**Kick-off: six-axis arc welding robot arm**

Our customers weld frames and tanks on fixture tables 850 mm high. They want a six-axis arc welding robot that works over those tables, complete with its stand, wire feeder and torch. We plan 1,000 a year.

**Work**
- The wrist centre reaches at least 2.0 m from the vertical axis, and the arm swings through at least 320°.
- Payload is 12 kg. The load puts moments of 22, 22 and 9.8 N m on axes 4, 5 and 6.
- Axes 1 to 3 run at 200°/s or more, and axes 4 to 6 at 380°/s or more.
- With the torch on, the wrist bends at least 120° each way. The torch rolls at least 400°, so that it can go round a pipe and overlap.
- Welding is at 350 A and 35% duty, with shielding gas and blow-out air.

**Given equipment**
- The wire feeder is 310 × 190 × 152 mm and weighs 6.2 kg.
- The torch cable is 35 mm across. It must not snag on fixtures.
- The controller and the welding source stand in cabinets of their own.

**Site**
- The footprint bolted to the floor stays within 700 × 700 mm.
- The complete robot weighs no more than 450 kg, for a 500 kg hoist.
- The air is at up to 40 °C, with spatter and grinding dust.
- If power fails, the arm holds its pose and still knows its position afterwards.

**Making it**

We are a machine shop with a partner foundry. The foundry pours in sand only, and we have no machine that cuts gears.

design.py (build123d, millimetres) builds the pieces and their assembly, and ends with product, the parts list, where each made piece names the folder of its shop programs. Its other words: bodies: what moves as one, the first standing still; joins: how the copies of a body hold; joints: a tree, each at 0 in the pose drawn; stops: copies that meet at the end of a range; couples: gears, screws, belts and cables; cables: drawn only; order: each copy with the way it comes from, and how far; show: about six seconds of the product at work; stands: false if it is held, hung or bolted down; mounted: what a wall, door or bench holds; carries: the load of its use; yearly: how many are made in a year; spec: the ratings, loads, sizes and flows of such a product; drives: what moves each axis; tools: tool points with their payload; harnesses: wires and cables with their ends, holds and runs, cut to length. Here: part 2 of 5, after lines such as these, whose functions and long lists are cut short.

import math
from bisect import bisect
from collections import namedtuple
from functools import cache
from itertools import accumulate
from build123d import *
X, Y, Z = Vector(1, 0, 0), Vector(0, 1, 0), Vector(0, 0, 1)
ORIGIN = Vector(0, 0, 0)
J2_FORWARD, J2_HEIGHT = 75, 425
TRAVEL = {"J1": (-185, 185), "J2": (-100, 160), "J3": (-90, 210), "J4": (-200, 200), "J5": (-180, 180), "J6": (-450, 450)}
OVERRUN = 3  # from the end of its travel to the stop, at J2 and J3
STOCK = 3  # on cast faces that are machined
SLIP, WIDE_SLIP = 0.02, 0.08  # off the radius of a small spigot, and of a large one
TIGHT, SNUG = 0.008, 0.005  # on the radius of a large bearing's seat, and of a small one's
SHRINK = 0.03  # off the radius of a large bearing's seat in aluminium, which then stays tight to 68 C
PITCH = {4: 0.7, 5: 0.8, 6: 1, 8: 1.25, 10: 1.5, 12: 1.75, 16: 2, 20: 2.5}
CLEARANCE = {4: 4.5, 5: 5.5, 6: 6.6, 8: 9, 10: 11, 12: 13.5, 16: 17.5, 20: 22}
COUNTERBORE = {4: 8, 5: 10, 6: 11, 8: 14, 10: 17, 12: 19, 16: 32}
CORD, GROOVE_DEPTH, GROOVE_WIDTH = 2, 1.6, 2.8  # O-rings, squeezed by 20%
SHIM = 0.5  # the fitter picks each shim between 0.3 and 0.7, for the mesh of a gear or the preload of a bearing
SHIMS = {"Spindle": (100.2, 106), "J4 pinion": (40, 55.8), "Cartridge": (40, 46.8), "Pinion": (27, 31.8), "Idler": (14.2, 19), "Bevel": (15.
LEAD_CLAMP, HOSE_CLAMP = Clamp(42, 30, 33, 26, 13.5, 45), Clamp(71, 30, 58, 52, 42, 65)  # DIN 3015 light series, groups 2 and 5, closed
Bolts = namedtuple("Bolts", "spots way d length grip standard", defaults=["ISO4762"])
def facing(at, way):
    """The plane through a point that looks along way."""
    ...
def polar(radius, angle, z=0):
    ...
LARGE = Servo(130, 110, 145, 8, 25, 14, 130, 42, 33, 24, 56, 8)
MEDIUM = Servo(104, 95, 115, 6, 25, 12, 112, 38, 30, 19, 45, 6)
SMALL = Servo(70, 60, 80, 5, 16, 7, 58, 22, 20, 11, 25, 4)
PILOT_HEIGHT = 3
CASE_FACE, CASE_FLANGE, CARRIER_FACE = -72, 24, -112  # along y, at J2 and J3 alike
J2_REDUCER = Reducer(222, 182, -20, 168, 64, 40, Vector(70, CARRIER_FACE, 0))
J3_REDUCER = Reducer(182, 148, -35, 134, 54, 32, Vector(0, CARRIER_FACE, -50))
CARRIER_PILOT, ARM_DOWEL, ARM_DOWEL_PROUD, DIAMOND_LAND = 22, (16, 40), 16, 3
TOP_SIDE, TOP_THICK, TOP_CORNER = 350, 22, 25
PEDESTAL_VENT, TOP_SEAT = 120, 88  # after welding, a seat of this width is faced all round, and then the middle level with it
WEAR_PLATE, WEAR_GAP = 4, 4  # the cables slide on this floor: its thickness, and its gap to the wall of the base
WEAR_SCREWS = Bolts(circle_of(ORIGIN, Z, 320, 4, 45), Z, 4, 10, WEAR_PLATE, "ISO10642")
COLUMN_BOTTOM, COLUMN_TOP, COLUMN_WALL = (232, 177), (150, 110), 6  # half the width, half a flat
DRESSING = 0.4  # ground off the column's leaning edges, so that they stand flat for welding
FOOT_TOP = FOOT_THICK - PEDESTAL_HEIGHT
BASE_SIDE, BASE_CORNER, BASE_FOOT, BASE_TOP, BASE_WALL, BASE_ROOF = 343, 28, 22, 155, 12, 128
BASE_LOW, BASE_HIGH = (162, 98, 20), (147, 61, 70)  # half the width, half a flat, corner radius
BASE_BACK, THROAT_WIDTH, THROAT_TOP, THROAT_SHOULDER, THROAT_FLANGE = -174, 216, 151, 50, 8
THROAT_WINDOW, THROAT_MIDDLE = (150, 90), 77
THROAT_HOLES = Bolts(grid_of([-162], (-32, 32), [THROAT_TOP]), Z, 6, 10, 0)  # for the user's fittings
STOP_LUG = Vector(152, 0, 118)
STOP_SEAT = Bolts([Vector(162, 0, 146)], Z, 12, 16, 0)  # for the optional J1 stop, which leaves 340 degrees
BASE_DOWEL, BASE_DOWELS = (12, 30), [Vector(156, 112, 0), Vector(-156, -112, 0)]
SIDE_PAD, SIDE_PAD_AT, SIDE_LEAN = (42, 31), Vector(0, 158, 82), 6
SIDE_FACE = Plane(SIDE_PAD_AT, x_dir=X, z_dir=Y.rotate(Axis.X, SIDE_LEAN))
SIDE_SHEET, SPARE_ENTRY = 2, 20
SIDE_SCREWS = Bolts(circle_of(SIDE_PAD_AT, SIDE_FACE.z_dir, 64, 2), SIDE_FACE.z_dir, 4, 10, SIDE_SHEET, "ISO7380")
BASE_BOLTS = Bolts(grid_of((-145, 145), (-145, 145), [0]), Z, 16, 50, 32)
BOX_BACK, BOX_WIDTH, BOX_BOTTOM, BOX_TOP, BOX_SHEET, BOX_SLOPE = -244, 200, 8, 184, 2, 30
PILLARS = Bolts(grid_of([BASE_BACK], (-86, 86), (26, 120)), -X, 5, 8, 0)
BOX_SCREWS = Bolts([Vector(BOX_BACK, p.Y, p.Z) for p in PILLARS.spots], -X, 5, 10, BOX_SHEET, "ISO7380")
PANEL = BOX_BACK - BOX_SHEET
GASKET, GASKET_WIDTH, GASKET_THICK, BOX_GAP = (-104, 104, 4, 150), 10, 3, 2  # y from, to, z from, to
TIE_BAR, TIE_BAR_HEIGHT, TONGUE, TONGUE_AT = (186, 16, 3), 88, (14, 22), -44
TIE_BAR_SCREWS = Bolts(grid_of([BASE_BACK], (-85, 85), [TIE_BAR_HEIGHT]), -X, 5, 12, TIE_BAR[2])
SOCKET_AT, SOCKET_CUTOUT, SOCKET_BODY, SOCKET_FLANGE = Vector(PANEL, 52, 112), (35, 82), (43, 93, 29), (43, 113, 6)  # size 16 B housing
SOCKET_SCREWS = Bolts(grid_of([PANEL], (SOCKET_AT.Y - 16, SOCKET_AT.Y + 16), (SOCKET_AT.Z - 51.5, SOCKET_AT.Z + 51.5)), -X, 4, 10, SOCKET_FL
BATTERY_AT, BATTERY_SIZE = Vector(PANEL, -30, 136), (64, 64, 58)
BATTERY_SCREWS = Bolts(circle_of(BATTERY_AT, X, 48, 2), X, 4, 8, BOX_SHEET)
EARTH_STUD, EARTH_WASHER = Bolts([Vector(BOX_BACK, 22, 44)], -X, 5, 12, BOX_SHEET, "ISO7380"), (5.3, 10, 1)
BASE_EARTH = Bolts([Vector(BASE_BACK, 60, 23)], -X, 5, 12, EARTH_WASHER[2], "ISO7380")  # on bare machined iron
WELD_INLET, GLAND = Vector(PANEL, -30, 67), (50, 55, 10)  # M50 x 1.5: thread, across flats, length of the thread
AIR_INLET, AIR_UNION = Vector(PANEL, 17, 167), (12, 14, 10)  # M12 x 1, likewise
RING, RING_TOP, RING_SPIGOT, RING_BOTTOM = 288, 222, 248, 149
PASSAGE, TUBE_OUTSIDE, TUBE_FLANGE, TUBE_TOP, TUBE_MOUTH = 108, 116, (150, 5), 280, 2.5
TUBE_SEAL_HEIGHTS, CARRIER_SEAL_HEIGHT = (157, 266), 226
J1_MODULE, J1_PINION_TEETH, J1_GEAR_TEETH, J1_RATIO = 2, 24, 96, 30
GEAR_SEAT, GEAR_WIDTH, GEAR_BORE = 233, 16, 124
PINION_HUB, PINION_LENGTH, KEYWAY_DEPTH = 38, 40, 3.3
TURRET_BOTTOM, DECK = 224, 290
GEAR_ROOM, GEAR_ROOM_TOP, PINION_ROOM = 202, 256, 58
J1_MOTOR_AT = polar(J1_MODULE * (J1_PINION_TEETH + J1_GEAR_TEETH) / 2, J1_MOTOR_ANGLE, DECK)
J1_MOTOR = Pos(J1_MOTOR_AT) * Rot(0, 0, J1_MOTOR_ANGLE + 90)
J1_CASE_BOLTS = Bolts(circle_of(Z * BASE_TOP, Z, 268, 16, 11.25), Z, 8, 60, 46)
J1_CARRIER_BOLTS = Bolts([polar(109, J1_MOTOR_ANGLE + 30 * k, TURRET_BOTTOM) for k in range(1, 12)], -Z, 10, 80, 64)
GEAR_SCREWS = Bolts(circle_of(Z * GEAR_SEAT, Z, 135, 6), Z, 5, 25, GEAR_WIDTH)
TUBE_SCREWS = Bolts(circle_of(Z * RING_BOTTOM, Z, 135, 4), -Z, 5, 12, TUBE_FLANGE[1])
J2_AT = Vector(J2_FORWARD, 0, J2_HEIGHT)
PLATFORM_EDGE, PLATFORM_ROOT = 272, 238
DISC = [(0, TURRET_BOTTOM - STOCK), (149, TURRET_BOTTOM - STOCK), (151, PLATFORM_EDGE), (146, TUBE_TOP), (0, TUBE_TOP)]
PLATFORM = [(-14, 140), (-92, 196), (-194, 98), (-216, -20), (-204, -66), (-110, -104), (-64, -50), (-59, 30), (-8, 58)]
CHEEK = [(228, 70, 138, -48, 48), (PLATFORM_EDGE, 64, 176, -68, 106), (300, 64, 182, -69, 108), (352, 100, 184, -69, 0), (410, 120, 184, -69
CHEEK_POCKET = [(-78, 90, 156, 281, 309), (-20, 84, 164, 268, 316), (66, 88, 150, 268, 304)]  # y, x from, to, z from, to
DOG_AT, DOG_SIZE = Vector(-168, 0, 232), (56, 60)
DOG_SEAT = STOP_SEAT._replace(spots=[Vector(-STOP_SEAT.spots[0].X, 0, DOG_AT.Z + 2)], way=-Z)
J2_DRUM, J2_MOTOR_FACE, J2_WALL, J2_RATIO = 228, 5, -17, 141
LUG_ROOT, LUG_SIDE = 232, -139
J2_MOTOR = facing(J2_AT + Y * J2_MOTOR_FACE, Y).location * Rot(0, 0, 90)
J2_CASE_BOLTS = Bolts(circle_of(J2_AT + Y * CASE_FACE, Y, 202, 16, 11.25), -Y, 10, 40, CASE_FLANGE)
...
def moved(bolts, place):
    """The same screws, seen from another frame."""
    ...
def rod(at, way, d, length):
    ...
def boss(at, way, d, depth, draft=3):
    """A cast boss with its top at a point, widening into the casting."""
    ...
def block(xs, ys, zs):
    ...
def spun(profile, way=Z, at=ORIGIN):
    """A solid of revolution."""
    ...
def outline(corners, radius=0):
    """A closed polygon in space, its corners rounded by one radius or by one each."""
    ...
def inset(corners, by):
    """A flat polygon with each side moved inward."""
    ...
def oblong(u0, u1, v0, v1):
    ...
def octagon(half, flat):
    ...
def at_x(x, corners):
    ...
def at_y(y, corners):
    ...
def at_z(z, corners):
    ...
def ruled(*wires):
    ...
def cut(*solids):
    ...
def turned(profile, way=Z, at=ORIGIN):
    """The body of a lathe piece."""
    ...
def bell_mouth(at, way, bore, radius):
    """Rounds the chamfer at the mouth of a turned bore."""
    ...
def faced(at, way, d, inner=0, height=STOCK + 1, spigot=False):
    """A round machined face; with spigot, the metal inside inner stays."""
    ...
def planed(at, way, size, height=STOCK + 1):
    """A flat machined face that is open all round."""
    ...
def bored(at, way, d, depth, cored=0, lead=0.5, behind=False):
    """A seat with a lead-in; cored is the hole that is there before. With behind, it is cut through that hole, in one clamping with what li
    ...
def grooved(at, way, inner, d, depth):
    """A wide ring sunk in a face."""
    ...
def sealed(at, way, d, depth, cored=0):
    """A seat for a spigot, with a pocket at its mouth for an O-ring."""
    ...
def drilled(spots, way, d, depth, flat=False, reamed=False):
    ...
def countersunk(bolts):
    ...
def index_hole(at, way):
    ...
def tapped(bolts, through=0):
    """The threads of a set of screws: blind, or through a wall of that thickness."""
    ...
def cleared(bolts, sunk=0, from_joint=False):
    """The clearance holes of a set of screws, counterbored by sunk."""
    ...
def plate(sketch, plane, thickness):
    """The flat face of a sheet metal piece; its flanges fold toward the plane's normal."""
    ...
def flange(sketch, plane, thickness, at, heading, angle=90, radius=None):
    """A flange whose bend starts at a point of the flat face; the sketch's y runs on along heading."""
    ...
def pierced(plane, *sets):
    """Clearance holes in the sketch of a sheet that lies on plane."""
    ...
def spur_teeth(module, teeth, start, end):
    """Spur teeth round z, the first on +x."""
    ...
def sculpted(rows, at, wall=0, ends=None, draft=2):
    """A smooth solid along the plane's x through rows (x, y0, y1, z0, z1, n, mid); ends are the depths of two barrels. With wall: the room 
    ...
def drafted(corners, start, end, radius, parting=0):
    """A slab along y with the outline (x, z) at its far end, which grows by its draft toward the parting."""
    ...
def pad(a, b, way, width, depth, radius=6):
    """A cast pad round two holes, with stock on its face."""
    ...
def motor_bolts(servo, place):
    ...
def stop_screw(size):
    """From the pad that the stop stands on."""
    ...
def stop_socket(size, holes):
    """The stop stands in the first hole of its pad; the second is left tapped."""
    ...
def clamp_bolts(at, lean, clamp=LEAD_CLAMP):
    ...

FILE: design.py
def make_pedestal_top():
    with BuildSketch() as blank:
        RectangleRounded(TOP_SIDE, TOP_SIDE, TOP_CORNER)
        Circle(PEDESTAL_VENT / 2, mode=Mode.SUBTRACT)
    with BuildPart() as top:
        plate(blank.sketch, Plane.XY.offset(-TOP_THICK), TOP_THICK + STOCK)
        for k in range(4):
            planed(polar((TOP_SIDE - TOP_SEAT) / 2, 90 * k), Z, (TOP_SEAT + 4, TOP_SIDE + 4)[::(-1) ** k])
        planed(ORIGIN, Z, (TOP_SIDE - 2 * TOP_SEAT + 10,) * 2)
        drilled(BASE_DOWELS, Z, BASE_DOWEL[0], BASE_DOWEL[1] / 2 + 1, reamed=True)
        tapped(BASE_BOLTS, through=TOP_THICK)
        tapped(WEAR_SCREWS)
    return top.part


def make_wear_plate():
    with BuildSketch() as blank:
        Polygon(*inset(octagon(*BASE_LOW[:2]), BASE_WALL - 2 + WEAR_GAP), align=None)
        fillet(blank.vertices(), BASE_LOW[2])
    with BuildPart() as floor:
        plate(blank.sketch, Plane.XY, WEAR_PLATE)
        countersunk(WEAR_SCREWS)
    return floor.part


def make_pedestal_side():
    """A quarter of the tapered eight-sided column: one wide face, and one corner face bent on."""
    radius = 1.5 * COLUMN_WALL
    lean = math.atan2((sum(COLUMN_BOTTOM) - sum(COLUMN_TOP)) / math.sqrt(2), -TOP_THICK - FOOT_TOP)
    low, high = at_z(FOOT_TOP + COLUMN_WALL * math.sin(lean) - DRESSING, octagon(*COLUMN_BOTTOM)), at_z(DRESSING - TOP_THICK, octagon(*COLUMN_TOP))
    ridge = (high[1] - low[1]).normalized()
    wide, narrow = (Plane(low[1], x_dir=ridge, z_dir=ridge.cross(low[k + 1] - low[k])) for k in (0, 1))
    angle = wide.z_dir.get_angle(narrow.z_dir)
    setback, seam = ((COLUMN_WALL + r) * math.tan(math.radians(angle / 2)) for r in (radius, 0))

    def corners(plane, k):
        a, b, c, d = (plane.to_local_coords(p) for p in (low[1], low[k], high[k], high[1]))
        run = (b - a).normalized()
        return [tuple(p)[:2] for p in (a + run * (setback / abs(run.Y)), b - run * (seam / abs(run.Y) + 0.1), c - run * (seam / abs(run.Y) + 0.1), d + run * (setback / abs(run.Y)))]

    face, corner = corners(wide, 0), [(u, v - setback) for u, v in corners(narrow, 2)]
    start, end = max(face[0][0], corner[0][0]) + 1, min(face[3][0], corner[3][0]) - 1
    with BuildSketch() as web:
        add(Face(outline([(start, -setback), *face[1:3], (end, -setback)])))
    with BuildSketch() as wing:
        add(Face(outline([(start, 0), (end, 0), corner[2], corner[1]])))
    with BuildPart() as side:
        plate(web.sketch, wide, COLUMN_WALL)
        flange(wing.sketch, wide, COLUMN_WALL, (0, -setback), 90, angle, radius)
        split(bisect_by=Plane.XY.offset(FOOT_TOP), keep=Keep.TOP)
        split(bisect_by=Plane.XY.offset(-TOP_THICK), keep=Keep.BOTTOM)
    return side.part


# ================================================================ base
@cache
def base_skin():
    half, throat = BASE_SIDE / 2, THROAT_WIDTH / 2
    with BuildPart() as skin:
        add(ruled(*(outline(at_z(z, inset(oblong(-half, half, -half, half), by)), BASE_CORNER - by) for z, by in ((-STOCK, 0), (BASE_FOOT - 4, 1), (BASE_FOOT, 4)))))
        add(ruled(*(outline(at_z(z, octagon(*size[:2])), size[2]) for z, size in ((BASE_FOOT - 2, BASE_LOW), (BASE_TOP + STOCK, BASE_HIGH)))))
        for corner, length in ((THROAT_SHOULDER, 110), (10, THROAT_FLANGE + STOCK)):
            with BuildSketch(Plane.YZ.offset(BASE_BACK - STOCK)) as arch:
                Polygon((-throat - 4, -STOCK), (throat + 4, -STOCK), (throat, THROAT_TOP), (-throat, THROAT_TOP), align=None)
                fillet(arch.vertices().group_by(Axis.Y)[-1], corner)
            extrude(amount=length)
        add([boss(p + Z * (BASE_BOLTS.grip + 2), Z, 42, 16, 8) for p in BASE_BOLTS.spots])
        add(spun([(0, 0), (22, 0, 5), (22, 30, 5), (0, 30)], Z, STOP_LUG))  # seat of the optional J1 stop
        side_pad = ruled(*(SIDE_FACE * outline(at_z(z, inset(octagon(*SIDE_PAD), by))) for z, by in ((-6, -3), (0, 3))))
        add([side_pad, side_pad.rotate(Axis.Z, 180)])
    return skin.part


@cache
def base_room():
    width, height = THROAT_WINDOW
    with BuildPart() as room:
        add(ruled(*(outline(at_z(z, inset(octagon(*size[:2]), by)), size[2]) for z, size, by in ((-STOCK - 1, BASE_LOW, BASE_WALL - 2), (BASE_ROOF, BASE_HIGH, BASE_WALL - 3)))))
        add(rod(Z * (BASE_ROOF - 1), Z, RING_SPIGOT - 2 * STOCK, BASE_TOP - BASE_ROOF + 6))
        with BuildSketch(Plane.YZ.offset(BASE_BACK - STOCK - 1)):
            with Locations((0, THROAT_MIDDLE)):
                RectangleRounded(width, height, 15)
        extrude(amount=80)
    return room.part


def make_base():
    with BuildPart() as base:
        add(base_skin())
        cut(base_room())
        planed(ORIGIN, -Z, (BASE_SIDE + 14, BASE_SIDE + 4))
        faced(Z * BASE_TOP, Z, 320, RING_SPIGOT - 2 * STOCK)
        bored(Z * BASE_TOP, Z, RING_SPIGOT, 8, RING_SPIGOT - 2 * STOCK)
        tapped(J1_CASE_BOLTS)
        cleared(BASE_BOLTS, sunk=3, from_joint=True)
        planed((BASE_BACK, 0, THROAT_TOP / 2), -X, (THROAT_WIDTH + 12, THROAT_TOP + 8))
        tapped(PILLARS)
        tapped(TIE_BAR_SCREWS)
        tapped(BASE_EARTH)
        tapped(THROAT_HOLES)
        drilled(BASE_DOWELS, -Z, BASE_DOWEL[0] + SLIP, BASE_DOWEL[1] / 2 + 1, reamed=True)
        stop_seat(STOP_SEAT)
        drilled([SIDE_PAD_AT], SIDE_FACE.z_dir, SPARE_ENTRY, BASE_WALL + 6)
        tapped(SIDE_SCREWS)
        index_hole((0, -BASE_HIGH[0] - 1, BASE_TOP - 6), -Y)
    return base.part


def stop_seat(bolts):
    drilled([p + bolts.way * STOCK for p in bolts.spots], bolts.way, COUNTERBORE[bolts.d], STOCK, flat=True)
    tapped(bolts)


def make_side_cover():
    """Shuts the base's spare cable entry."""
    with BuildSketch() as blank:
        Polygon(*inset(octagon(*SIDE_PAD), 3), align=None)
        pierced(SIDE_FACE, SIDE_SCREWS)
    with BuildPart() as cover:
        plate(blank.sketch, SIDE_FACE, SIDE_SHEET)
    return cover.part


def gasket_edges():
    """Corners (y, z) and corner radius of the gasket's outside and of its window."""
    return [(oblong(*GASKET), 6), (inset(oblong(*GASKET), GASKET_WIDTH), 2)]


def make_box_gasket():
    """Self-adhesive EPDM sponge; the box's edges squeeze it by a third."""
    with BuildPart() as gasket:
        with BuildSketch(facing(X * (BASE_BACK - GASKET_THICK), X)):
            for edge, mode in zip(gasket_edges(), (Mode.ADD, Mode.SUBTRACT)):
                add(Face(outline(*edge)), mode=mode)
        extrude(amount=GASKET_THICK)
    return gasket.part


def make_connector_box():
    """A tray, shut on five sides; its four corner seams are filled with seam sealer."""
    plane = Plane((PANEL, 0, 0), x_dir=Y, z_dir=X)
    bend, depth = 2 * BOX_SHEET, BASE_BACK - PANEL - 2 * BOX_SHEET - BOX_GAP
    half, low, high = BOX_WIDTH / 2 - bend, BOX_BOTTOM + bend, BOX_TOP - bend
    slope, inside = math.radians(BOX_SLOPE), BOX_WIDTH / 2 - BOX_SHEET - 0.5
    eaves = [(high + bend / math.cos(slope) - v * math.tan(slope), v) for v in (BOX_SHEET, depth)]
    with BuildSketch() as panel:
        Polygon(*oblong(-half, half, low, high), align=None)
        pierced(plane, BOX_SCREWS, BATTERY_SCREWS, EARTH_STUD)
        with Locations((SOCKET_AT.Y, SOCKET_AT.Z)):
            RectangleRounded(*SOCKET_CUTOUT, 2, mode=Mode.SUBTRACT)
        with Locations((BATTERY_AT.Y, BATTERY_AT.Z)):
            Circle(12, mode=Mode.SUBTRACT)
        for at, (thread, _, _) in ((WELD_INLET, GLAND), (AIR_INLET, AIR_UNION)):
            with Locations((at.Y, at.Z)):
                Circle(thread / 2 + 0.25, mode=Mode.SUBTRACT)
    flaps = {}
    for name, length in (("roof", (depth - bend * math.sin(slope)) / math.cos(slope)), ("floor", depth)):
        with BuildSketch() as flaps[name]:
            edge = [(half - 1, 0), (inside, BOX_SHEET), (inside, length)]
            Polygon(*edge, *[(-u, v) for u, v in edge[::-1]], align=None)
    for side in (1, -1):
        with BuildSketch() as flaps[side]:
            Polygon(*[(-side * z, v) for z, v in ((low + 1, 0), (high - 1, 0), *eaves, (BOX_BOTTOM, depth), (BOX_BOTTOM, BOX_SHEET))][::-side], align=None)
    with BuildPart() as box:
        plate(panel.sketch, plane, BOX_SHEET)
        for side in (1, -1):
            flange(flaps[side].sketch, plane, BOX_SHEET, (side * half, 0), 90 - 90 * side)
        flange(flaps["floor"].sketch, plane, BOX_SHEET, (0, low), -90)
        flange(flaps["roof"].sketch, plane, BOX_SHEET, (0, high), 90, 90 + BOX_SLOPE)
        tapped(SOCKET_SCREWS, through=BOX_SHEET)
    return box.part


def make_tie_bar():
    plane = facing((BASE_BACK - TIE_BAR[2], 0, TIE_BAR_HEIGHT), X)
    with BuildSketch() as blank:
        RectangleRounded(*TIE_BAR[:2], 3)
        pierced(plane, TIE_BAR_SCREWS)
    with BuildSketch() as tongue:
        Polygon(*oblong(TONGUE_AT - TONGUE[0] / 2, TONGUE_AT + TONGUE[0] / 2, 0, TONGUE[1]), align=None)
        fillet(tongue.vertices().group_by(Axis.Y)[-1], 3)
    with BuildPart() as bar:
        plate(blank.sketch, plane, TIE_BAR[2])
        flange(tongue.sketch, plane, TIE_BAR[2], (0, TIE_BAR[1] / 2), 90)
    return bar.part


# ================================================================ J1 and turret
def make_cable_tube():
    bore, r, rim, low = PASSAGE / 2, TUBE_OUTSIDE / 2 - 2 * SLIP, TUBE_FLANGE[0] / 2, RING_BOTTOM - TUBE_FLANGE[1]
    with BuildPart() as tube:
        turned([(bore, low, TUBE_MOUTH), (rim, low, 0.5), (rim, RING_BOTTOM, 0.5), (r, RING_BOTTOM), (r, TUBE_TOP, 1), (bore, TUBE_TOP, TUBE_MOUTH)])
        bell_mouth(Z * low, -Z, PASSAGE, TUBE_MOUTH)
        bell_mouth(Z * TUBE_TOP, Z, PASSAGE, TUBE_MOUTH)
        for height in TUBE_SEAL_HEIGHTS:
            note("groove", d=TUBE_OUTSIDE - 2 * GROOVE_DEPTH, outside=TUBE_FLANGE[0], middle=height, width=GROOVE_WIDTH)
            cut(shaft_groove(TUBE_OUTSIDE, height))
        cleared(TUBE_SCREWS)
    return tube.part


def make_centre_gear():
    bore, tip, top = GEAR_BORE / 2, J1_MODULE * (J1_GEAR_TEETH + 2) / 2, GEAR_SEAT + GEAR_WIDTH
    with BuildPart() as gear:
        add(spun([(bore, GEAR_SEAT, 0.5), (tip, GEAR_SEAT), (tip, top), (bore, top, 0.5)]))
        cleared(GEAR_SCREWS)
        spur_teeth(J1_MODULE, J1_GEAR_TEETH, GEAR_SEAT, top)
    return gear.part


def make_j1_pinion():
    """From the end of the motor shaft upward."""
    bore, tip, hub, width = LARGE.shaft / 2, J1_MODULE * (J1_PINION_TEETH + 2) / 2, PINION_HUB / 2, GEAR_WIDTH + 2
    with BuildPart() as pinion:
        add(spun([(bore, 0, 0.5), (tip, 0), (tip, width), (hub, width), (hub, PINION_LENGTH, 1), (bore, PINION_LENGTH, 0.5)]))
        cut(block((0, bore + KEYWAY_DEPTH), (-LARGE.key / 2, LARGE.key / 2), (0, PINION_LENGTH)))  # DIN 6885 keyway
        spur_teeth(J1_MODULE, J1_PINION_TEETH, 0, width)
    return pinion.part


def j2_stops():
    """The two lugs that the arm's buffer meets: on top of the rear one, and on the face of the front one."""
    back, front = (J2_AT + BUMPER_HOLES.spots[0].rotate(Axis.Y, end + math.copysign(OVERRUN, end)) for end in TRAVEL["J2"])
    top, face = round(back.Z - J2_STOP.outside / 2, 1), round(front.X - J2_STOP.outside / 2, 1)
    rear_lug = [(LUG_ROOT, -64, -32, -128, -94), (PLATFORM_EDGE, -88, -30, LUG_SIDE - 2, -92), (top, -80, -46, LUG_SIDE, -100)]  # z, x from, to, y from, to
    front_lug = [(LUG_ROOT, 52, 92, -112, -88), (PLATFORM_EDGE, 50, face + 0.4, LUG_SIDE - 2, -86), (306, 66, face - 0.4, LUG_SIDE, -88)]
    return [ruled(*(outline(at_z(z, oblong(*size)), 5) for z, *size in lug)) for lug in (rear_lug, front_lug)]


@cache
def turret_skin():
    drum = J2_DRUM / 2
    with BuildPart() as skin:
        add(spun(DISC))
        root = [(x * min(1, 140 / math.hypot(x, y)), y * min(1, 140 / math.hypot(x, y))) for x, y in inset(PLATFORM, 2)]
        add(ruled(*(outline(at_z(z, corners), 12) for z, corners in ((PLATFORM_ROOT, root), (PLATFORM_EDGE, PLATFORM), (DECK + STOCK, inset(PLATFORM, 1))))))
        add(boss(J1_MOTOR_AT + Z * STOCK, Z, LARGE.side - 4, 18))
        add(boss(J1_MOTOR_AT + Z * (TURRET_BOTTOM - STOCK - DECK), -Z, PINION_ROOM + 12, 48, 12))
        add([boss(p + Z * STOCK, Z, 24, 18) for p in motor_bolts(LARGE, J1_MOTOR).spots if math.hypot(p.X, p.Y) < 100])
        add(ruled(*(outline(at_z(z, oblong(*size)), 26) for z, *size in CHEEK)))
        length, width = DOG_SIZE
        add(ruled(*(outline([DOG_AT + p for p in at_z(z, inset(oblong(-length / 2, length / 2, -width / 2, width / 2), by))], 8) for z, by in ((0, 1.5), (42, 0)))))
        add(spun([(0, CASE_FACE - STOCK), (drum, CASE_FACE - STOCK), (drum, J2_MOTOR_FACE - 3, 8), (84, J2_MOTOR_FACE - 3), (82, J2_MOTOR_FACE + STOCK), (0, J2_MOTOR_FACE + STOCK)], Y, J2_AT))
        add(ruled(*(outline(at_z(z, inset(oblong(J2_FORWARD - 25, J2_FORWARD + 25, CASE_FACE + 2, 1.5), by)), 6) for z, by in ((CROWN - 16, -0.8), (CROWN + 2, 0)))))
        add(pad(*STAY_SCREWS.spots, Y, 22, 8))
        add(j2_stops())
        add([boss(bolts.spots[0], bolts.way, 14, 30, 8) for bolts in flap_screws()])
    return skin.part


@cache
def turret_rooms():
    gears, passage = GEAR_ROOM / 2 - STOCK, TUBE_OUTSIDE / 2 - STOCK
    reducer, pilot = J2_REDUCER.spigot / 2 - STOCK, LARGE.pilot / 2 - STOCK
    low, roof, face, wall = TURRET_BOTTOM - STOCK - 1, GEAR_ROOM_TOP - STOCK, CASE_FACE - STOCK - 1, J2_WALL - STOCK
    return [spun([(0, low), (gears, low), (gears, roof), (passage, roof), (passage, DECK + 6), (0, DECK + 6)]),
            spun([(0, face), (reducer, face), (reducer, wall), (pilot, wall), (pilot, J2_MOTOR_FACE + 5), (0, J2_MOTOR_FACE + 5)], Y, J2_AT),
            rod(J1_MOTOR_AT + Z * 6, -Z, PINION_ROOM - 2 * STOCK, LARGE.shaft_length + 9),
            ruled(*(outline(at_y(y, oblong(*size)), 10) for y, *size in CHEEK_POCKET))]

def make_turret():
    with BuildPart() as turret:
        add(turret_skin())
        cut(*turret_rooms())
        faced(Z * TURRET_BOTTOM, -Z, 318, GEAR_ROOM - 2 * STOCK)
        bored(Z * TURRET_BOTTOM, -Z, GEAR_ROOM, GEAR_ROOM_TOP - TURRET_BOTTOM, TUBE_OUTSIDE - 2 * STOCK)
        bored(Z * GEAR_ROOM_TOP, -Z, TUBE_OUTSIDE, DECK + 6 - GEAR_ROOM_TOP, TUBE_OUTSIDE - 2 * STOCK, lead=1)
        tapped(J1_CARRIER_BOLTS)
        planed((-158, 46, DECK), Z, (130, 310))
        planed((-86, 56, DECK), Z, (58, 290))
        planed((-40, 112, DECK), Z, (100, 170))
        bored(J1_MOTOR_AT, Z, LARGE.pilot, PILOT_HEIGHT + 1, PINION_ROOM - 2 * STOCK)
        bored(J1_MOTOR_AT - Z * (PILOT_HEIGHT + 1), Z, PINION_ROOM, LARGE.shaft_length + 2, lead=0)
        tapped(motor_bolts(LARGE, J1_MOTOR))
        tapped(moved(BRACKET_SCREWS, BRACKET))
        planed((J2_FORWARD, -35, CROWN), Z, (76, 80))
        for bolts in (*EYE_BOLTS, SHOULDER_SCREWS, *flap_screws()):
            tapped(bolts)
        faced(J2_AT + Y * CASE_FACE, -Y, J2_DRUM + 4, J2_REDUCER.spigot - 2 * STOCK)
        bored(J2_AT + Y * CASE_FACE, -Y, J2_REDUCER.spigot, J2_WALL - CASE_FACE, LARGE.pilot - 2 * STOCK)
        bored(J2_AT + Y * J2_WALL, -Y, LARGE.pilot, J2_MOTOR_FACE + STOCK + 1 - J2_WALL, LARGE.pilot - 2 * STOCK, lead=0)
        tapped(J2_CASE_BOLTS)
        faced(J2_AT + Y * J2_MOTOR_FACE, Y, 168, LARGE.pilot - 2 * STOCK)
        tapped(motor_bolts(LARGE, J2_MOTOR))
        spot_planed(STAY_SCREWS, 22)
        tapped(STAY_SCREWS)
        grease_port(J2_GREASE, J2_MOTOR_FACE - J2_WALL + 1, spot_face=0)
        grease_port(J1_GREASE, 50)
        stop_seat(DOG_SEAT)
        index_hole((0, -DISC[1][0], TURRET_BOTTOM + 6), -Y)
        index_hole(J2_AT + Vector(J2_DRUM / 2, CASE_FACE + 6, 0), X)
    return turret.part


def grease_port(plug, depth, spot_face=8, through=False):
    """A tapped way into a gear room, spot-faced where the casting is rough."""
    if spot_face:
        drilled([p + plug.way * spot_face for p in plug.spots], plug.way, 17, spot_face, flat=True)
    drilled(plug.spots, plug.way, plug.d - PITCH[plug.d], depth)
    tapped(plug, through=depth if through else 0)


def tab_sketch(start, end, height):
    with BuildSketch() as tab:
        Polygon(*oblong(start, end, 0, height), align=None)
        fillet(tab.vertices().group_by(Axis.Y)[-1], 6)
    return tab.sketch


def make_cable_bracket():
    plane, half, post = Plane.XY, BRACKET_FOOT / 2, POST_SIZE[0] / 2
    back, front, _ = BRACKET_UPRIGHT
    toe = [tuple((POST * Pos(u, v)).position)[:2] for u, v in ((post, 0), (-post, 0), (-post, -16))]
    with BuildSketch() as sole:
        Polygon((back, half), (back, -half), (BRACKET_SCREWS.spots[1].X + half, -half), *toe, (front + half, half), align=None)
        pierced(plane, BRACKET_SCREWS)
    with BuildSketch() as upright:
        add(tab_sketch(*BRACKET_UPRIGHT))
        with Locations([(BRACKET_TIE.X, v) for v in BRACKET_TIES]):
            SlotOverall(12, 4, mode=Mode.SUBTRACT)
    with BuildPart() as bracket:
        plate(sole.sketch, plane, BRACKET_SHEET)
        flange(upright.sketch, plane, BRACKET_SHEET, (0, half), 90)
        flange(tab_sketch(-post, post, POST_SIZE[1]), plane, BRACKET_SHEET, POST_AT, POST_HEADING)
        tapped(moved(clamp_bolts(*POST_CLAMP, HOSE_CLAMP), POST), through=BRACKET_SHEET)
    return bracket.part


@cache
def shoulder_dome(wall=0):
    """Four patches that are conics in plan and in section, round a flat crown."""
    (x0, x1, y0, y1), weights = SHOULDER_PLAN, (1, SHOULDER_FULLNESS, 1)

    def poles(z, by, u, v):
        middle, half = Vector((x0 + x1) / 2 + SHOULDER_LEAN * by, (y0 + y1) / 2, z - wall), [(b - a) / 2 - by - wall for a, b in ((x0, x1), (y0, y1))]
        return [middle + Vector(u * half[0] * i, v * half[1] * j) for i, j in ((1, 0), (1, 1), (0, 1))]

    quarters = oblong(-1, 1, -1, 1)
    patches = [Face.make_bezier_surface([poles(*level, *q) for level in SHOULDER_RISE], [[a * b for a in weights] for b in weights]) for q in quarters]
    ends = [Face(Wire([Edge.make_bezier(*poles(*level, *q), weights=list(weights)) for q in quarters])) for level in SHOULDER_RISE[::2]]
    return Solid(Shell(patches + ends))


@cache
def shoulder_opening():
    """All that is cut off the dome: toward the arm, under the skirt, and aslant over the J1 motor."""
    with BuildPart() as opening:
        add(block((-240, 260), (-240, SHOULDER_EDGE), (280, 580)))
        add(Solid.extrude(Face(outline(at_y(-240, [(-240, 280), (260, 280), (260, SHOULDER_FLAP), (135, SHOULDER_FLAP), (66, SHOULDER_SKIRT), (-240, SHOULDER_SKIRT)]))), Y * 560))
        add(Solid.extrude(Face(outline(at_x(-240, [(-100, 300), (215, 300), (215, SHOULDER_SKIRT), (20, 474), (-100, 464)]))), X * 240))
    return opening.part


@cache
def flap_screws():
    """The screws in the cover's front, each square to its skin."""
    sets = []
    for y, z in FLAP_SCREWS_AT:
        head, way = max(shoulder_dome().find_intersection_points(Axis((0, y, z), X)), key=lambda hit: hit[0].X)
        way, grip = way * math.copysign(1, way.X), COVER_WALL + 0.2
        sets.append(Bolts([head - way * grip], way, 5, 12, grip, "ISO7380"))
    return sets


def shoulder_bosses():
    """Two seats on the crown, and two posts that reach down to the stay."""
    crown = [spun([(0, 0), (8, 0), (9, 3), (7, SHOULDER_BOSS - 0.5), (0, SHOULDER_BOSS - 0.5)], Z, p) for p in SHOULDER_SCREWS.spots]
    return crown + [(boss(p, -Z, *DOME_POST, 0.6) & shoulder_dome(COVER_WALL / 2)).solid() for p in DOME_SCREWS.spots]


def shoulder_pins():
    """The crown's holes, and the posts' bores with the seats of their inserts."""
    r, seat = INSERT[0] / 2, INSERT[1]
    bores = [spun([(0, -1), (r, -1), (r, seat), (r - 0.6, DOME_POST[1]), (0, DOME_POST[1])], Z, p) for p in DOME_SCREWS.spots]
    return moulded_holes(SHOULDER_SCREWS) + [(bore & shoulder_dome(COVER_WALL - 0.5)).solid() for bore in bores]


def moulded_holes(bolts):
    return [boss(p - bolts.way, -bolts.way, CLEARANCE[bolts.d], bolts.grip + 2, 1) for p in bolts.spots]


def make_shoulder_cover():
    with BuildPart() as cover:
        add(shoulder_dome())
        cut(shoulder_dome(COVER_WALL))
        cut(shoulder_opening())
        add(shoulder_bosses())
        cut(*shoulder_pins())
        for bolts in flap_screws():
            cleared(bolts)
    return cover.part


def make_cover_stay():
    plane, root, half = Plane.XY.offset(STAY_LEVEL), J2_MOTOR_FACE + 2 * STAY_SHEET, STAY_ROOT / 2
    with BuildSketch() as shelf:
        Polygon((J2_FORWARD - half, root), (J2_FORWARD + half, root), *STAY_TIP, align=None)
        fillet(shelf.vertices().sort_by(Axis.Y)[2:], 8)
        pierced(plane, DOME_SCREWS)
    with BuildSketch() as upright:
        Polygon(*oblong(-half, half, 0, STAY_UPRIGHT), align=None)
        fillet(upright.vertices().group_by(Axis.Y)[-1], 8)
        pierced(Plane((J2_FORWARD, 0, STAY_LEVEL + 2 * STAY_SHEET), x_dir=-X, z_dir=Y), STAY_SCREWS)
    with BuildPart() as stay:
        plate(shelf.sketch, plane, STAY_SHEET)
        flange(upright.sketch, plane, STAY_SHEET, (J2_FORWARD, root), -90)
    return stay.part


# ================================================================ lower arm
def arm_body(wall=0):
    rows = [(z, back, front, outer, ARM_INNER, (6, 2.8), ARM_PARTING) for z, back, front, outer in ARM_ROWS]
    return sculpted(rows, Plane(ORIGIN, x_dir=Z, z_dir=Y), wall, ARM_ENDS)


def arm_clamp_bolts():
    return [*(clamp_bolts(*clamp) for clamp in ARM_CLAMPS), moved(ARM_BRACKET_SCREWS, ARM_BRACKET)]


@cache
def arm_skin():
    with BuildPart() as skin:
        add(arm_body())
        add([boss(at + Y * (CARRIER_FACE + STOCK), Y, d, CARRIER_FACE + STOCK - ARM_PARTING - 2, 1.5) for at, d, _ in ARM_HUBS])
        add(pad(*BUMPER_HOLES.spots, Y, 36, 22, 12))
        add(boss(BUMPER_HOLES.spots[0] + Y * 2, Y, J2_STOP.outside + 2, 22, 7))
        add([pad(*holes.spots, Y, 20, 16) for holes in ARM_PADS])
        add(pad(*ARM_LUG, Y, LUG_WIDTH, 42))
        add([boss(p, BACK_BOSSES.way, 22, 24, 12) for p in BACK_BOSSES.spots])
        add([pad(*bolts.spots, -Y, 30, 44) for bolts in arm_clamp_bolts()])
    return skin.part


@cache
def arm_room():
    with BuildPart() as room:
        add(arm_body(ARM_WALL))
        for at, d, reducer in ARM_HUBS:
            eye, wide, floor = reducer.pilot / 2 - STOCK, d / 2 - 18, CARRIER_FACE - HUB_WALL
            add(spun([(0, ARM_PARTING + 3), (wide, ARM_PARTING + 3), (wide, floor, 6), (eye, floor), (eye, CARRIER_FACE + STOCK + 1), (0, CARRIER_FACE + STOCK + 1)], Y, at))
        socket, spare = BUMPER_HOLES.spots
        cut(boss(socket - Y * (J2_STOP.depth + 36), -Y, J2_STOP.outside - 4, J2_STOP.depth + 26, 7), boss(spare - Y * 26, -Y, 22, 16, 8))
    return room.part


def spot_planed(bolts, width):
    """The face of a pad."""
    a, b = (facing(ORIGIN, bolts.way).to_local_coords(p) for p in bolts.spots)
    planed((bolts.spots[0] + bolts.spots[1]) / 2, bolts.way, (abs(a.X - b.X) + 1.6 * width, abs(a.Y - b.Y) + 1.6 * width), STOCK)


def make_lower_arm():
    with BuildPart() as arm:
        add(arm_skin())
        cut(arm_room())
        for (at, d, reducer), bolts in zip(ARM_HUBS, (J2_CARRIER_BOLTS, J3_CARRIER_BOLTS)):
            faced(at + Y * CARRIER_FACE, Y, d + 4, reducer.pilot - 2 * STOCK)
            bored(at + Y * CARRIER_FACE, Y, reducer.pilot, CARRIER_PILOT + 2, reducer.pilot - 2 * STOCK, lead=1)
            tapped(bolts)
            bored(at + reducer.dowel, Y, ARM_DOWEL[0], ARM_DOWEL[1] - ARM_DOWEL_PROUD + 1)
        for (at, d, _), way in zip(ARM_HUBS, (X, -X)):
            index_hole(at + way * (d / 2) + Y * (CARRIER_FACE - 6), way)
        tapped(BACK_BOSSES)
        spot_planed(BUMPER_HOLES, 36)
        stop_socket(J2_STOP, BUMPER_HOLES)
        for holes, width in (*((holes, 20) for holes in ARM_PADS), *((bolts, 30) for bolts in arm_clamp_bolts())):
            spot_planed(holes, width)
            tapped(holes)
    return arm.part


def make_arm_bracket():
    plane, half = Plane.XY, BRACKET_FOOT / 2
    with BuildSketch() as sole:
        Polygon(*oblong(-half, half, -FIN[1][0], -FIN[0][0]), align=None)
        fillet(sole.vertices().group_by(Axis.X)[0], 6)
        pierced(plane, ARM_BRACKET_SCREWS)
    with BuildSketch() as fin:
        Polygon(*FIN, align=None)
        fillet(fin.vertices().sort_by(Axis.Y)[2:], 6)
        with Locations(Pos(*FIN_TIE) * Rot(0, 0, FIN_TIE_LEAN)), GridLocations(0, BRACKET_TIES[1] - BRACKET_TIES[0], 1, 2):
            SlotOverall(12, 4, mode=Mode.SUBTRACT)
    with BuildPart() as bracket:
        plate(sole.sketch, plane, BRACKET_SHEET)
        flange(fin.sketch, plane, BRACKET_SHEET, (half, 0), 0)
        tapped(moved(clamp_bolts(*FIN_CLAMP, HOSE_CLAMP), FIN_ROOT), through=BRACKET_SHEET)
    return bracket.part


def stop_pin(size):
    spigot, core, head, neck, bolt = size.spigot / 2 - SLIP, size.core / 2, size.outside / 2 - 1.5, STOP_HEIGHT - STOP_HEAD, stop_screw(size)
    with BuildPart() as pin:
        turned([(0, -size.depth), (spigot, -size.depth, 1), (spigot, 0), (core, 0, 0.3), (core, neck), (head, neck), (head, STOP_HEIGHT, 1.5), (0, STOP_HEIGHT)])
        cleared(bolt, sunk=STOP_HEIGHT + size.depth + 1 - bolt.grip)
    return pin.part


def make_j2_stop_pin():
    return stop_pin(J2_STOP)


def make_j3_stop_pin():
    return stop_pin(J3_STOP)


# ================================================================ elbow
@cache
def elbow_skin():
    drum, side = J3_DRUM / 2, ELBOW_SIDE + STOCK
    with BuildPart() as skin:
        add(drafted(TUB, TUB_BACK, side, TUB_RADII))
        add(spun([(0, CASE_FACE - STOCK), (drum - 1, CASE_FACE - STOCK), (drum + 5, 0), (drum + 4, 26, 5), (0, 26)], Y))
        add(sculpted([(x, low, high, -half, half, (n, n), 0) for x, low, high, half, n in J4_ROWS], Plane.XZ))
        add(drafted(WEB, TUB_BACK + 4, ELBOW_SIDE - 8, 10))
        add(boss(CARTRIDGE_AT + Y * STOCK, Y, CARTRIDGE, 60))
        add([boss(p + Y * STOCK, Y, EAR, side, 1.5) for p in J4_PILLARS.spots])
        for p, turn in zip(J3_COVER_SCREWS.spots, EAR_ANGLES):
            ear = ruled(*(outline(at_y(y, oblong(-20, out, -half, half)), half - 1) for y, out, half in ((-20, -3, EAR / 2), (0, EAR / 2 + 2, EAR / 2 + 2), (side, EAR / 2, EAR / 2))))
            add(Pos(p.X, 0, p.Z) * Rot(0, turn, 0) * ear)
        add([drafted(oblong(p.X - 12, p.X + 12, foot, CARRIER_SEAT + 2), -44, 44, 4) for bolts, foot in ((FEEDER_SEAT, 66), (FEEDER_HEEL, 24)) for p in bolts.spots[::2]])
        add([pad(*clamp_bolts(*ELBOW_CLAMP).spots, -Y, 30, 50), pad(*ELBOW_PAD.spots, -Y, 18, 12)])
        add(pad(*J3_BUMPER_HOLES.spots, -Y, J3_STOP.outside, 52, 12))
        add(boss(J3_BUMPER_HOLES.spots[0] - Y * 2, -Y, J3_STOP.outside + 8, 54))
    return skin.part


@cache
def elbow_rooms():
    side, reducer, pilot = ELBOW_SIDE + STOCK + 1, J3_REDUCER.spigot / 2 - STOCK, MEDIUM.pilot / 2 - STOCK
    with BuildPart() as tub:
        add(ruled(*(outline(at_y(y, inset(TUB, by)), [r - by for r in TUB_RADII]) for y, by in ((TUB_FLOOR, TUB_WALL + 2), (side, TUB_WALL - 1)))))
        cut(boss(Y * (J3_MOTOR_FACE - 2), Y, J3_DRUM - 6, 60))
        cut(boss(Y * (J3_MOTOR_FACE + STOCK), Y, 130, 10))
        face, wall = CASE_FACE - STOCK - 1, J3_WALL - STOCK
        add(spun([(0, face), (reducer, face), (reducer, wall), (pilot, wall), (pilot, 0), (0, 0)], Y))
        add(drafted(WEB_POCKET, TUB_FLOOR + 4, 62, 8))
    gears, way, step = J4_GEAR_ROOM / 2 - STOCK, J4_BEARING[1] / 2 - STOCK - 1, J4_BEARINGS_AT[0] - 3
    with BuildPart() as gear_room:
        add(spun([(0, J4_BACK - 5), (gears, J4_BACK - 5), (gears, step, 3), (way, step), (way, J4_FRONT + 5), (0, J4_FRONT + 5)], X, J4_AT))
        add([drafted(oblong(*pocket), -22, 22, 8) for pocket in CREST_POCKETS])
    return [tub.part, gear_room.part]


def make_elbow_housing():
    neck, (_, seat, width), (rear, front) = Pos(J4_AT), J4_BEARING, J4_BEARINGS_AT
    with BuildPart() as elbow:
        add(elbow_skin())
        cut(*elbow_rooms())
        planed((85, ELBOW_SIDE, 62), Y, (380, 348))
        faced(Y * J3_MOTOR_FACE, Y, 134, MEDIUM.pilot - 2 * STOCK)
        sealed(CARTRIDGE_AT, Y, CARTRIDGE_SPIGOT, CARTRIDGE_DEPTH)
        drilled([CARTRIDGE_AT - Y * CARTRIDGE_DEPTH], Y, 28, 34.5, flat=True)
        for bolts in (moved(CARTRIDGE_SCREWS, J4_MOTOR), J3_COVER_SCREWS, J4_PILLARS, motor_bolts(MEDIUM, J3_MOTOR)):
            tapped(bolts)
        grease_port(J3_GREASE, 50, spot_face=5)
        faced(Y * CASE_FACE, -Y, J3_DRUM + 4, J3_REDUCER.spigot - 2 * STOCK)
        bored(Y * CASE_FACE, -Y, J3_REDUCER.spigot, J3_WALL - CASE_FACE, MEDIUM.pilot - 2 * STOCK)
        bored(Y * J3_WALL, -Y, MEDIUM.pilot, J3_MOTOR_FACE - J3_WALL + 1, MEDIUM.pilot - 2 * STOCK, lead=0)
        tapped(J3_CASE_BOLTS)
        for holes, across in ((clamp_bolts(*ELBOW_CLAMP), 30), (ELBOW_PAD, 18)):
            spot_planed(holes, across)
            tapped(holes)
        for at, way, _ in TUB_BUSHES.values():
            drilled([at + way * 5], way, TUB_HOLE + 6, 5, flat=True)
            drilled([at], way, TUB_HOLE, 20, flat=True)
        grease_port(J4_GREASE, 60)
        planed(sum(J3_BUMPER_HOLES.spots, ORIGIN) / 2, -Y, (46, 90), STOCK)
        stop_socket(J3_STOP, J3_BUMPER_HOLES)
        planed((2, 0, CARRIER_SEAT), Z, (172, 96))
        tapped(FEEDER_SEAT)
        tapped(FEEDER_HEEL)
        planed(J4_AT + Vector(J4_BACK, 0, 15), -X, (180, 242))
        bored(J4_AT + X * J4_BACK, -X, J4_SEAL[1], REAR_SEAL_AT + J4_SEAL[2] - J4_BACK, J4_GEAR_ROOM - 2 * STOCK)
        bored(J4_AT + X * (REAR_SEAL_AT + J4_SEAL[2]), -X, J4_GEAR_ROOM, rear - 5 - REAR_SEAL_AT - J4_SEAL[2], J4_GEAR_ROOM - 2 * STOCK, lead=0)
        tapped(moved(BACK_SCREWS, neck))
        faced(J4_AT + X * J4_FRONT, X, SEAL_RING[0] + 12, seat - 2 * STOCK - 2)
        sealed(J4_AT + X * J4_FRONT, X, SEAL_RING_SPIGOT, 5, seat - 2 * STOCK - 2)
        bored(J4_AT + X * (J4_FRONT - 5), X, seat - 2 * SHRINK, J4_FRONT - 5 - front, seat - 2 * STOCK - 2)
        bored(J4_AT + X * (rear - 3), -X, seat - 2 * SHRINK, width + 3, seat - 2 * STOCK - 2, behind=True)
        tapped(moved(SEAL_RING_SCREWS, neck))
        index_hole((-J3_DRUM / 2, CASE_FACE + 6, 0), -X)
    return elbow.part


@cache
def j3_hood(wall=0):
    """Leaning walls with a flat back, under two facets that meet in a ridge and a third on the nose."""
    (start, radius), pitch = J3_COVER_BOW, math.radians(J3_COVER_PITCH)
    ridge = J3_COVER_RIDGE - wall / math.cos(pitch)
    with BuildSketch() as above:
        with BuildLine():
            crest = Line((-150, ridge), (start, ridge))
            bow = JernArc(crest @ 1, crest % 1, radius - wall, -60)
            Polyline(bow @ 1, ((bow @ 1).X, 2 * ridge), (-150, 2 * ridge), crest @ 0)
        make_face()
    with BuildPart() as hood:
        rings = ((ELBOW_SIDE - wall / 3, TUB, TUB_RADII), (J3_COVER_RIDGE + 1, J3_COVER_PLAN, J3_COVER_RADII))
        add(ruled(*(outline(at_y(y, inset(corners, wall)), [r - wall for r in radii]) for y, corners, radii in rings)))
        for side in (1, -1):
            cut(Solid.extrude(above.sketch.face(), Vector(0, -math.sin(pitch), side * math.cos(pitch)) * 150))
        split(bisect_by=J3_COVER_NOSE.offset(-wall), keep=Keep.BOTTOM)
        fillet([edge for edge in hood.edges() if min(v.Y for v in edge.vertices()) > ELBOW_SIDE + 1], J3_COVER_EDGE - wall)
    return hood.part.solid()


def j3_ears():
    """The three ears, and the lip between them."""
    lip = [inset(TUB, J3_COVER_LIP)[0], *inset(TUB, -J3_COVER_LIP)[1:]]
    rim = ruled(*(outline(at_y(ELBOW_SIDE + y, inset(lip, by)), [r - by for r in TUB_RADII]) for y, by in ((0, 0), (COVER_WALL, 0.3))))
    return [rim, *(boss(p + Y * J3_COVER_SCREWS.grip, Y, EAR + 4, J3_COVER_SCREWS.grip) for p in J3_COVER_SCREWS.spots)]


def make_j3_cover():
    with BuildPart() as cover:
        add(j3_hood())
        add(j3_ears())
        cut(j3_hood(COVER_WALL))
        cut(*moulded_holes(J3_COVER_SCREWS))
    return cover.part


def j4_hood(wall=0):
    """Faceted, with a notch above and below for its screws."""
    rings = [(y - (wall if y == J4_COVER_TOP else wall / 3), inset(corners, wall * (0.6 if y == J4_COVER_TOP else 1))) for y, corners in J4_COVER_RINGS]
    half = J4_NOTCH / 2
    with BuildPart() as hood:
        add(ruled(*(outline(at_y(y, corners), 6 - wall) for y, corners in rings)))
        fillet(hood.faces().sort_by(Axis.Y)[-1].edges(), 1.5 * COVER_WALL - wall)
        for p, out in zip(J4_COVER_SCREWS.spots, (1, -1)):
            notch = oblong(p.X - half, p.X + half, p.Z - out * half, p.Z + out * 40)
            cut(ruled(*(outline(at_y(y, inset(notch, -wall - by)), 5 + wall) for y, by in ((p.Y + COVER_WALL - wall, 0), (J4_COVER_TOP + 1, 1.5)))))
    return hood.part.solid()


def make_j4_cover():
    with BuildPart() as cover:
        add(j4_hood())
        cut(j4_hood(COVER_WALL))
        cut(*moulded_holes(J4_COVER_SCREWS))
    return cover.part


def make_pinion_cartridge():
    """In the frame of the J4 motor. It nips the bearings' outer rings between its own shim and the one that sets the mesh."""
    seat, eye, pilot, spigot, rim = THRUST_BEARING[1] / 2, SHIMS["Cartridge"][0] / 2, SMALL.pilot / 2, CARTRIDGE_SPIGOT / 2 - SLIP, CARTRIDGE / 2
    nose, shoulder, floor = THRUST_SHOULDER + 0.5, THRUST_NUT_SEAT + SHIM, -PILOT_HEIGHT - 1
    with BuildPart() as cartridge:
        turned([(seat, nose, 0.5), (spigot, nose, 0.5), (spigot, -CARTRIDGE_HEIGHT), (rim, -CARTRIDGE_HEIGHT, 0.5), (rim, 0, 0.5), (pilot, 0, 0.5), (pilot, floor), (eye, floor), (eye, shoulder), (seat, shoulder)])
        cleared(CARTRIDGE_SCREWS, sunk=CARTRIDGE_HEIGHT - CARTRIDGE_SCREWS.grip)
        tapped(motor_bolts(SMALL, Location()))
    return cartridge.part


def make_j4_spindle():
    """The front bearing is pressed on. The rear one is a push fit (h5), and the ring gear clamps it."""
    bore, rear, rim, spigot = SPINDLE_BORE / 2, J4_BEARING[0] / 2, J4_SEAL[0] / 2, SPINDLE_SPIGOT / 2 - WIDE_SLIP
    seat, front, shoulder = rear + TIGHT, J4_BEARINGS_AT[1], J4_BEARINGS_AT[1] + J4_BEARING[2]
    with BuildPart() as spindle:
        turned([(bore, SPINDLE_BACK, 0.5), (rear, SPINDLE_BACK, 0.5), (rear, front - 3), (seat, front - 1), (seat, shoulder), (seat + 1.8, shoulder), (seat + 1.8, SPINDLE_FLANGE),
                (rim, SPINDLE_FLANGE, 1), (rim, TUBE_START, 0.5), (spigot, TUBE_START), (spigot, TUBE_START + 5, 0.5), (bore, TUBE_START + 5, 1)], X)
        cleared(SPINDLE_SCREWS, sunk=TUBE_START - SPINDLE_FLANGE - SPINDLE_SCREWS.grip)
        tapped(J4_GEAR_SCREWS)
    return spindle.part


def make_mesh_shim():
    """Under the J4 ring gear; its thickness is picked for the backlash."""
    plane = facing(X * (SPINDLE_BACK - SHIM), X)
    with BuildSketch() as blank:
        Circle(J4_BEARING[0] / 2 - 0.2)
        Circle(SPINDLE_BORE / 2, mode=Mode.SUBTRACT)
        pierced(plane, J4_GEAR_SCREWS)
    with BuildPart() as ring:
        plate(blank.sketch, plane, SHIM)
    return ring.part

def make_seal_ring():
    bore, seat, rim, front = J4_SEAL[0] / 2 + 1.5, J4_SEAL[1] / 2, SEAL_RING[0] / 2, J4_FRONT + SEAL_RING[1]
    spigot = SEAL_RING_SPIGOT / 2 - WIDE_SLIP
    with BuildPart() as ring:
        turned([(bore, J4_FRONT - 4), (spigot, J4_FRONT - 4, 0.5), (spigot, J4_FRONT), (rim, J4_FRONT, 0.5), (rim, front, 1), (seat, front, 0.5),
                (seat, front - J4_SEAL[2]), (bore, front - J4_SEAL[2])], X)
        cleared(SEAL_RING_SCREWS, sunk=SEAL_RING[1] - SEAL_RING_SCREWS.grip)
        index_hole((J4_FRONT + SEAL_RING[1] / 2, -rim, 0), -Y)
    return ring.part


def make_back_plate():
    plane = facing(X * (J4_BACK - BACK_SHEET), X)
    with BuildSketch() as blank:
        with Locations((0, BACK_PLATE_RISE)):
            SlotOverall(BACK_PLATE[1], BACK_PLATE[0], rotation=90)
        Circle(SPINDLE_SPIGOT / 2 - 1, mode=Mode.SUBTRACT)
        pierced(plane, BACK_SCREWS)
    with BuildPart() as back:
        plate(blank.sketch, plane, BACK_SHEET)
        grooved(X * (J4_BACK - BACK_SHEET), -X, COLLAR, *BACK_DISH)
        tapped(COLLAR_SCREWS, through=BACK_SHEET)
    return back.part


def make_pipe_collar():
    bore, rim, spigot, face = PIPE / 2 + 0.05, COLLAR / 2, SPINDLE_SPIGOT / 2 - 1.2, J4_BACK - BACK_SHEET
    seat, nose = LINER / 2 + 0.05, J4_BACK + LINER_SEAT
    with BuildPart() as collar:
        turned([(bore, PIPE_START, 0.3), (rim, PIPE_START, 1), (rim, face, 0.5), (spigot, face), (spigot, nose, 0.5), (seat, nose, 0.5), (seat, J4_BACK), (bore, J4_BACK, 0.3)], X)
        cleared(COLLAR_SCREWS)
        drilled([LEAD_AT], -X, LEAD_HOLE, J4_BACK - PIPE_START + 0.5)
    return collar.part


def make_guide_pipe():
    """Stands still in the turning forearm, and parts the torch cable from the wrist motors' leads."""
    with BuildPart() as pipe:
        with BuildSketch(Plane.YZ.offset(PIPE_START)):
            Circle(PIPE / 2)
            Circle(HOLLOW / 2, mode=Mode.SUBTRACT)
        extrude(amount=PIPE_END - PIPE_START)
        chamfer(pipe.edges().filter_by(GeomType.CIRCLE), PIPE_LEAD)
    return pipe.part


def make_lead_liner():
    """Stands still round the guide pipe, and keeps the wrist motors' leads off the turning bores of gear, spindle and tube."""
    with BuildPart() as liner:
        with BuildSketch(Plane.YZ.offset(J4_BACK)):
            Circle(LINER / 2)
            Circle(LINER / 2 - LINER_WALL, mode=Mode.SUBTRACT)
        extrude(amount=LINER_END - J4_BACK)
        chamfer(liner.edges().filter_by(GeomType.CIRCLE), LINER_LEAD)
    return liner.part


def lead_grip_body():
    half = LEAD_GRIP[1] / 2
    start, end, r = LEAD_GRIP_AT.X - half, LEAD_GRIP_AT.X + half, LINER / 2 - LINER_WALL + GRIP_SQUEEZE[1]
    return spun([(0, start), (r, start, 1), (r, end), (0, end)], X)


def lead_grip_pins():
    """The bores for the guide pipe and for the leads."""
    return [rod(at + X * (LEAD_GRIP[1] / 2 + 1), -X, d, LEAD_GRIP[1] + 2) for at, d in ((X * LEAD_GRIP_AT.X, PIPE - 2 * GRIP_SQUEEZE[0]), (LEAD_GRIP_AT, LEAD_GRIP[0]))]


def make_lead_grip():
    """A rubber ring; the liner's mouth squeezes it on the guide pipe and round the leads."""
    with BuildPart() as grip:
        add(lead_grip_body())
        cut(*lead_grip_pins())
    return grip.part


def make_lead_sleeve():
    """Lines the forearm from the liner to the motor box, so that the greased leads wind on smooth walls."""
    with BuildPart() as lining:
        with BuildSketch(Plane.YZ.offset(SLEEVE_START)):
            Circle(LEAD_SLEEVE[1] / 2)
            Circle(LEAD_SLEEVE[0] / 2, mode=Mode.SUBTRACT)
        extrude(amount=SLEEVE_END - SLEEVE_START)
        chamfer(lining.edges().filter_by(GeomType.CIRCLE), PIPE_LEAD)
    return lining.part


def make_lead_bracket():
    """Under two of the motor box's screws; its tongue carries the leads straight on from the sleeve."""
    plane, thickness, (width, length) = facing(X * (TUBE_END + BOX_WALL), X), BOX_WASHER[2], LEAD_TONGUE
    with BuildSketch() as foot:
        Circle(BOX_SEAT / 2 - 0.5)
        with Locations((LEAD_TONGUE_ROOT, 0)):
            Rectangle(20, 60, align=(Align.MAX, Align.CENTER), mode=Mode.INTERSECT)
        pierced(plane, BOX_BOLTS)
    with BuildSketch() as tongue:
        Polygon(*oblong(-width / 2, width / 2, 0, length), align=None)
        with Locations((0, length)):
            SlotOverall(width + 6, 6)
    with BuildPart() as bracket:
        plate(foot.sketch, plane, thickness)
        flange(tongue.sketch, plane, thickness, (LEAD_TONGUE_ROOT, 0), 0)
    return bracket.part


def make_pipe_bush():
    """Shuts the nose, and carries the guide pipe's end and its seal. It turns with the forearm, and leads the torch cable out aslant."""
    throat, bore, seat, rim = HOLLOW / 2, PIPE / 2 + 0.15, PIPE_SEAL[1] / 2, NOSE_BORE / 2 - BUSH_GAP
    shoulder, floor = NOSE_END - BUSH_LENGTH, BUSH_BACK + PIPE_SEAL[2]
    with BuildPart() as bush:
        turned([(0, BUSH_BACK), (BUSH_NECK[0] / 2, BUSH_BACK, 1), (BUSH_NECK[1] / 2, shoulder), (rim, shoulder, 1), (rim, NOSE_END, 0.5), (0, NOSE_END)], X)
        bored(X * BUSH_BACK, -X, 2 * seat, PIPE_SEAL[2])
        bored(X * floor, -X, 2 * bore, PIPE_END + 1 - floor, lead=0)
        bored(X * (PIPE_END + 1), -X, 2 * throat, 20, lead=0)
        bored(CABLE_SEAT + CABLE_WAY * 12, CABLE_WAY, CABLE_HOLE + 5, 12, lead=0)
        bored(CABLE_SEAT, CABLE_WAY, CABLE_HOLE, 76, lead=0)
        planed(((BUSH_BACK + NOSE_END) / 2, TROUGH_TOP + BUSH_GAP, 0), -Y, (NOSE_END - BUSH_BACK + 4, NOSE_BORE), NOSE_BORE / 2 + TROUGH_TOP + 3)
        for bolts in BUSH_SCREWS:
            tapped(bolts)
    return bush.part


def make_feeder_carrier():
    plane = Plane((0, 0, CARRIER_TOP), x_dir=X, z_dir=-Z)
    half, shallow, deep = CARRIER_WIDTH / 2 - 2 * CARRIER_SHEET, SKIRT[0][1], SKIRT[-1][1]
    edge = [(CARRIER_BACK, 0), (CARRIER_FRONT, 0), (CARRIER_FRONT, shallow), *SKIRT, (CARRIER_BACK, deep)]
    with BuildSketch() as web:
        Polygon(*oblong(CARRIER_BACK, CARRIER_FRONT, -half, half), align=None)
        pierced(plane, FEEDER_SEAT, FEEDER_HEEL, SLOTTED_BOLTS)
    skirts = {}
    for side in (1, -1):
        with BuildSketch() as skirts[side]:
            Polygon(*[(side * (x if side < 0 else min(x, SKIRT_END)), v) for x, v in edge][::side], align=None)
            with Locations([(side * x, deep - 10) for x in SKIRT_TIES] + [(SKIRT_TIES[1], FORK_DEPTH)] * (side > 0)):
                SlotOverall(12, 4, mode=Mode.SUBTRACT)
    with BuildPart() as carrier:
        plate(web.sketch, plane, CARRIER_SHEET)
        for side in (1, -1):
            flange(skirts[side].sketch, plane, CARRIER_SHEET, (0, side * half), 90 * side)
    return carrier.part


def make_hose_bracket():
    plane, (back, front, half), tab = Plane.XY.offset(CARRIER_TOP), HOSE_SOLE, HOSE_TAB[0] / 2
    toe = [tuple((HOSE_BEND * Pos(u, v)).position)[:2] for u, v in ((-tab, 0), (tab, 0), (tab, 12))]
    with BuildSketch() as sole:
        Polygon((back, half), (back, -half), *toe, (front, half), align=None)
        fillet([corner for corner in sole.vertices() if corner.Y >= -half], 3)
        pierced(plane, FEEDER_SEAT)
    with BuildPart() as bracket:
        plate(sole.sketch, plane, CARRIER_SHEET)
        flange(tab_sketch(-tab, tab, HOSE_TAB[1]), plane, CARRIER_SHEET, TAB_AT, TAB_HEADING)
        tapped(moved(clamp_bolts(*TAB_CLAMP, HOSE_CLAMP), HOSE_BEND), through=CARRIER_SHEET)
    return bracket.part


def feeder_insulator_outline():
    half = CARRIER_WIDTH / 2 - 2
    return outline(at_z(SLOTTED_SEAT, oblong(CARRIER_BACK, SLOTTED_FRONT + 5, -half, half)), 4)


def make_feeder_insulator():
    with BuildPart() as insulator:
        extrude(Face(feeder_insulator_outline()), LAMINATE, dir=-Z)
        drilled([Vector(p.X, p.Y, SLOTTED_SEAT) for p in SLOTTED_BOLTS.spots], Z, CLEARANCE[SHOULDER_BUSH[0]], LAMINATE + 0.5, flat=True)
    return insulator.part


def make_slotted_bracket():
    plane, half = Plane.XY.offset(SLOTTED_SEAT), CARRIER_WIDTH / 2 - 2 * SLOTTED_SHEET
    edge = [(CARRIER_BACK, 0), (SLOTTED_FRONT, 0), (SLOTTED_FRONT, 12), (SLOTTED_FRONT - 45, SLOTTED_HEIGHT), (CARRIER_BACK, SLOTTED_HEIGHT)]
    level = FEEDER_BOLTS[0].spots[0].Z - SLOTTED_SEAT - 2 * SLOTTED_SHEET
    with BuildSketch() as web:
        Polygon(*oblong(CARRIER_BACK, SLOTTED_FRONT, -half, half), align=None)
        pierced(plane, SLOTTED_BOLTS._replace(d=SHOULDER_BUSH[0]))
    cheeks = {}
    for side in (1, -1):
        with BuildSketch() as cheeks[side]:
            Polygon(*[(side * x, v) for x, v in edge][::side], align=None)
            with Locations([(side * p.X, level) for p in FEEDER_BOLTS[0].spots]):
                Circle(CLEARANCE[FEEDER_BOLTS[0].d] / 2, mode=Mode.SUBTRACT)
            for x, v, length, width in BRACKET_SLOTS:
                with Locations((side * x, v)):
                    SlotOverall(length, width, mode=Mode.SUBTRACT)
    with BuildPart() as bracket:
        plate(web.sketch, plane, SLOTTED_SHEET)
        for side in (1, -1):
            flange(cheeks[side].sketch, plane, SLOTTED_SHEET, (0, side * half), 90 * side)
    return bracket.part


# ================================================================ forearm
def forearm_skin():
    return spun([(0, TUBE_START - STOCK), *TUBE_SKIN, (0, TUBE_END + STOCK)], X)


def forearm_room(beyond=5):
    start, end = TUBE_START - beyond, TUBE_END + beyond
    return spun([(0, start), (TUBE_ROOM[0][0], start), *TUBE_ROOM, (TUBE_ROOM[-1][0], end), (0, end)], X)


def make_forearm_tube():
    cored = 2 * TUBE_ROOM[0][0]
    with BuildPart() as tube:
        add(forearm_skin())
        cut(forearm_room())
        for x, way, spigot, bolts in ((TUBE_START, -X, SPINDLE_SPIGOT, SPINDLE_SCREWS), (TUBE_END, X, TUBE_SPIGOT, BOX_BOLTS)):
            faced(X * x, way, NOSE, cored)
            bored(X * x, way, spigot, 6, cored)
            bored(X * x - way * 6, way, SLEEVE_SEAT, 24, cored, lead=0)
            tapped(bolts)
        drilled([BOX_DOWEL_AT], X, BOX_DOWEL[0], BOX_DOWEL[1] / 2 + 1, reamed=True)
        index_hole((TUBE_START + 6, -TUBE_SKIN[0][0], 0), -Y)
    return tube.part
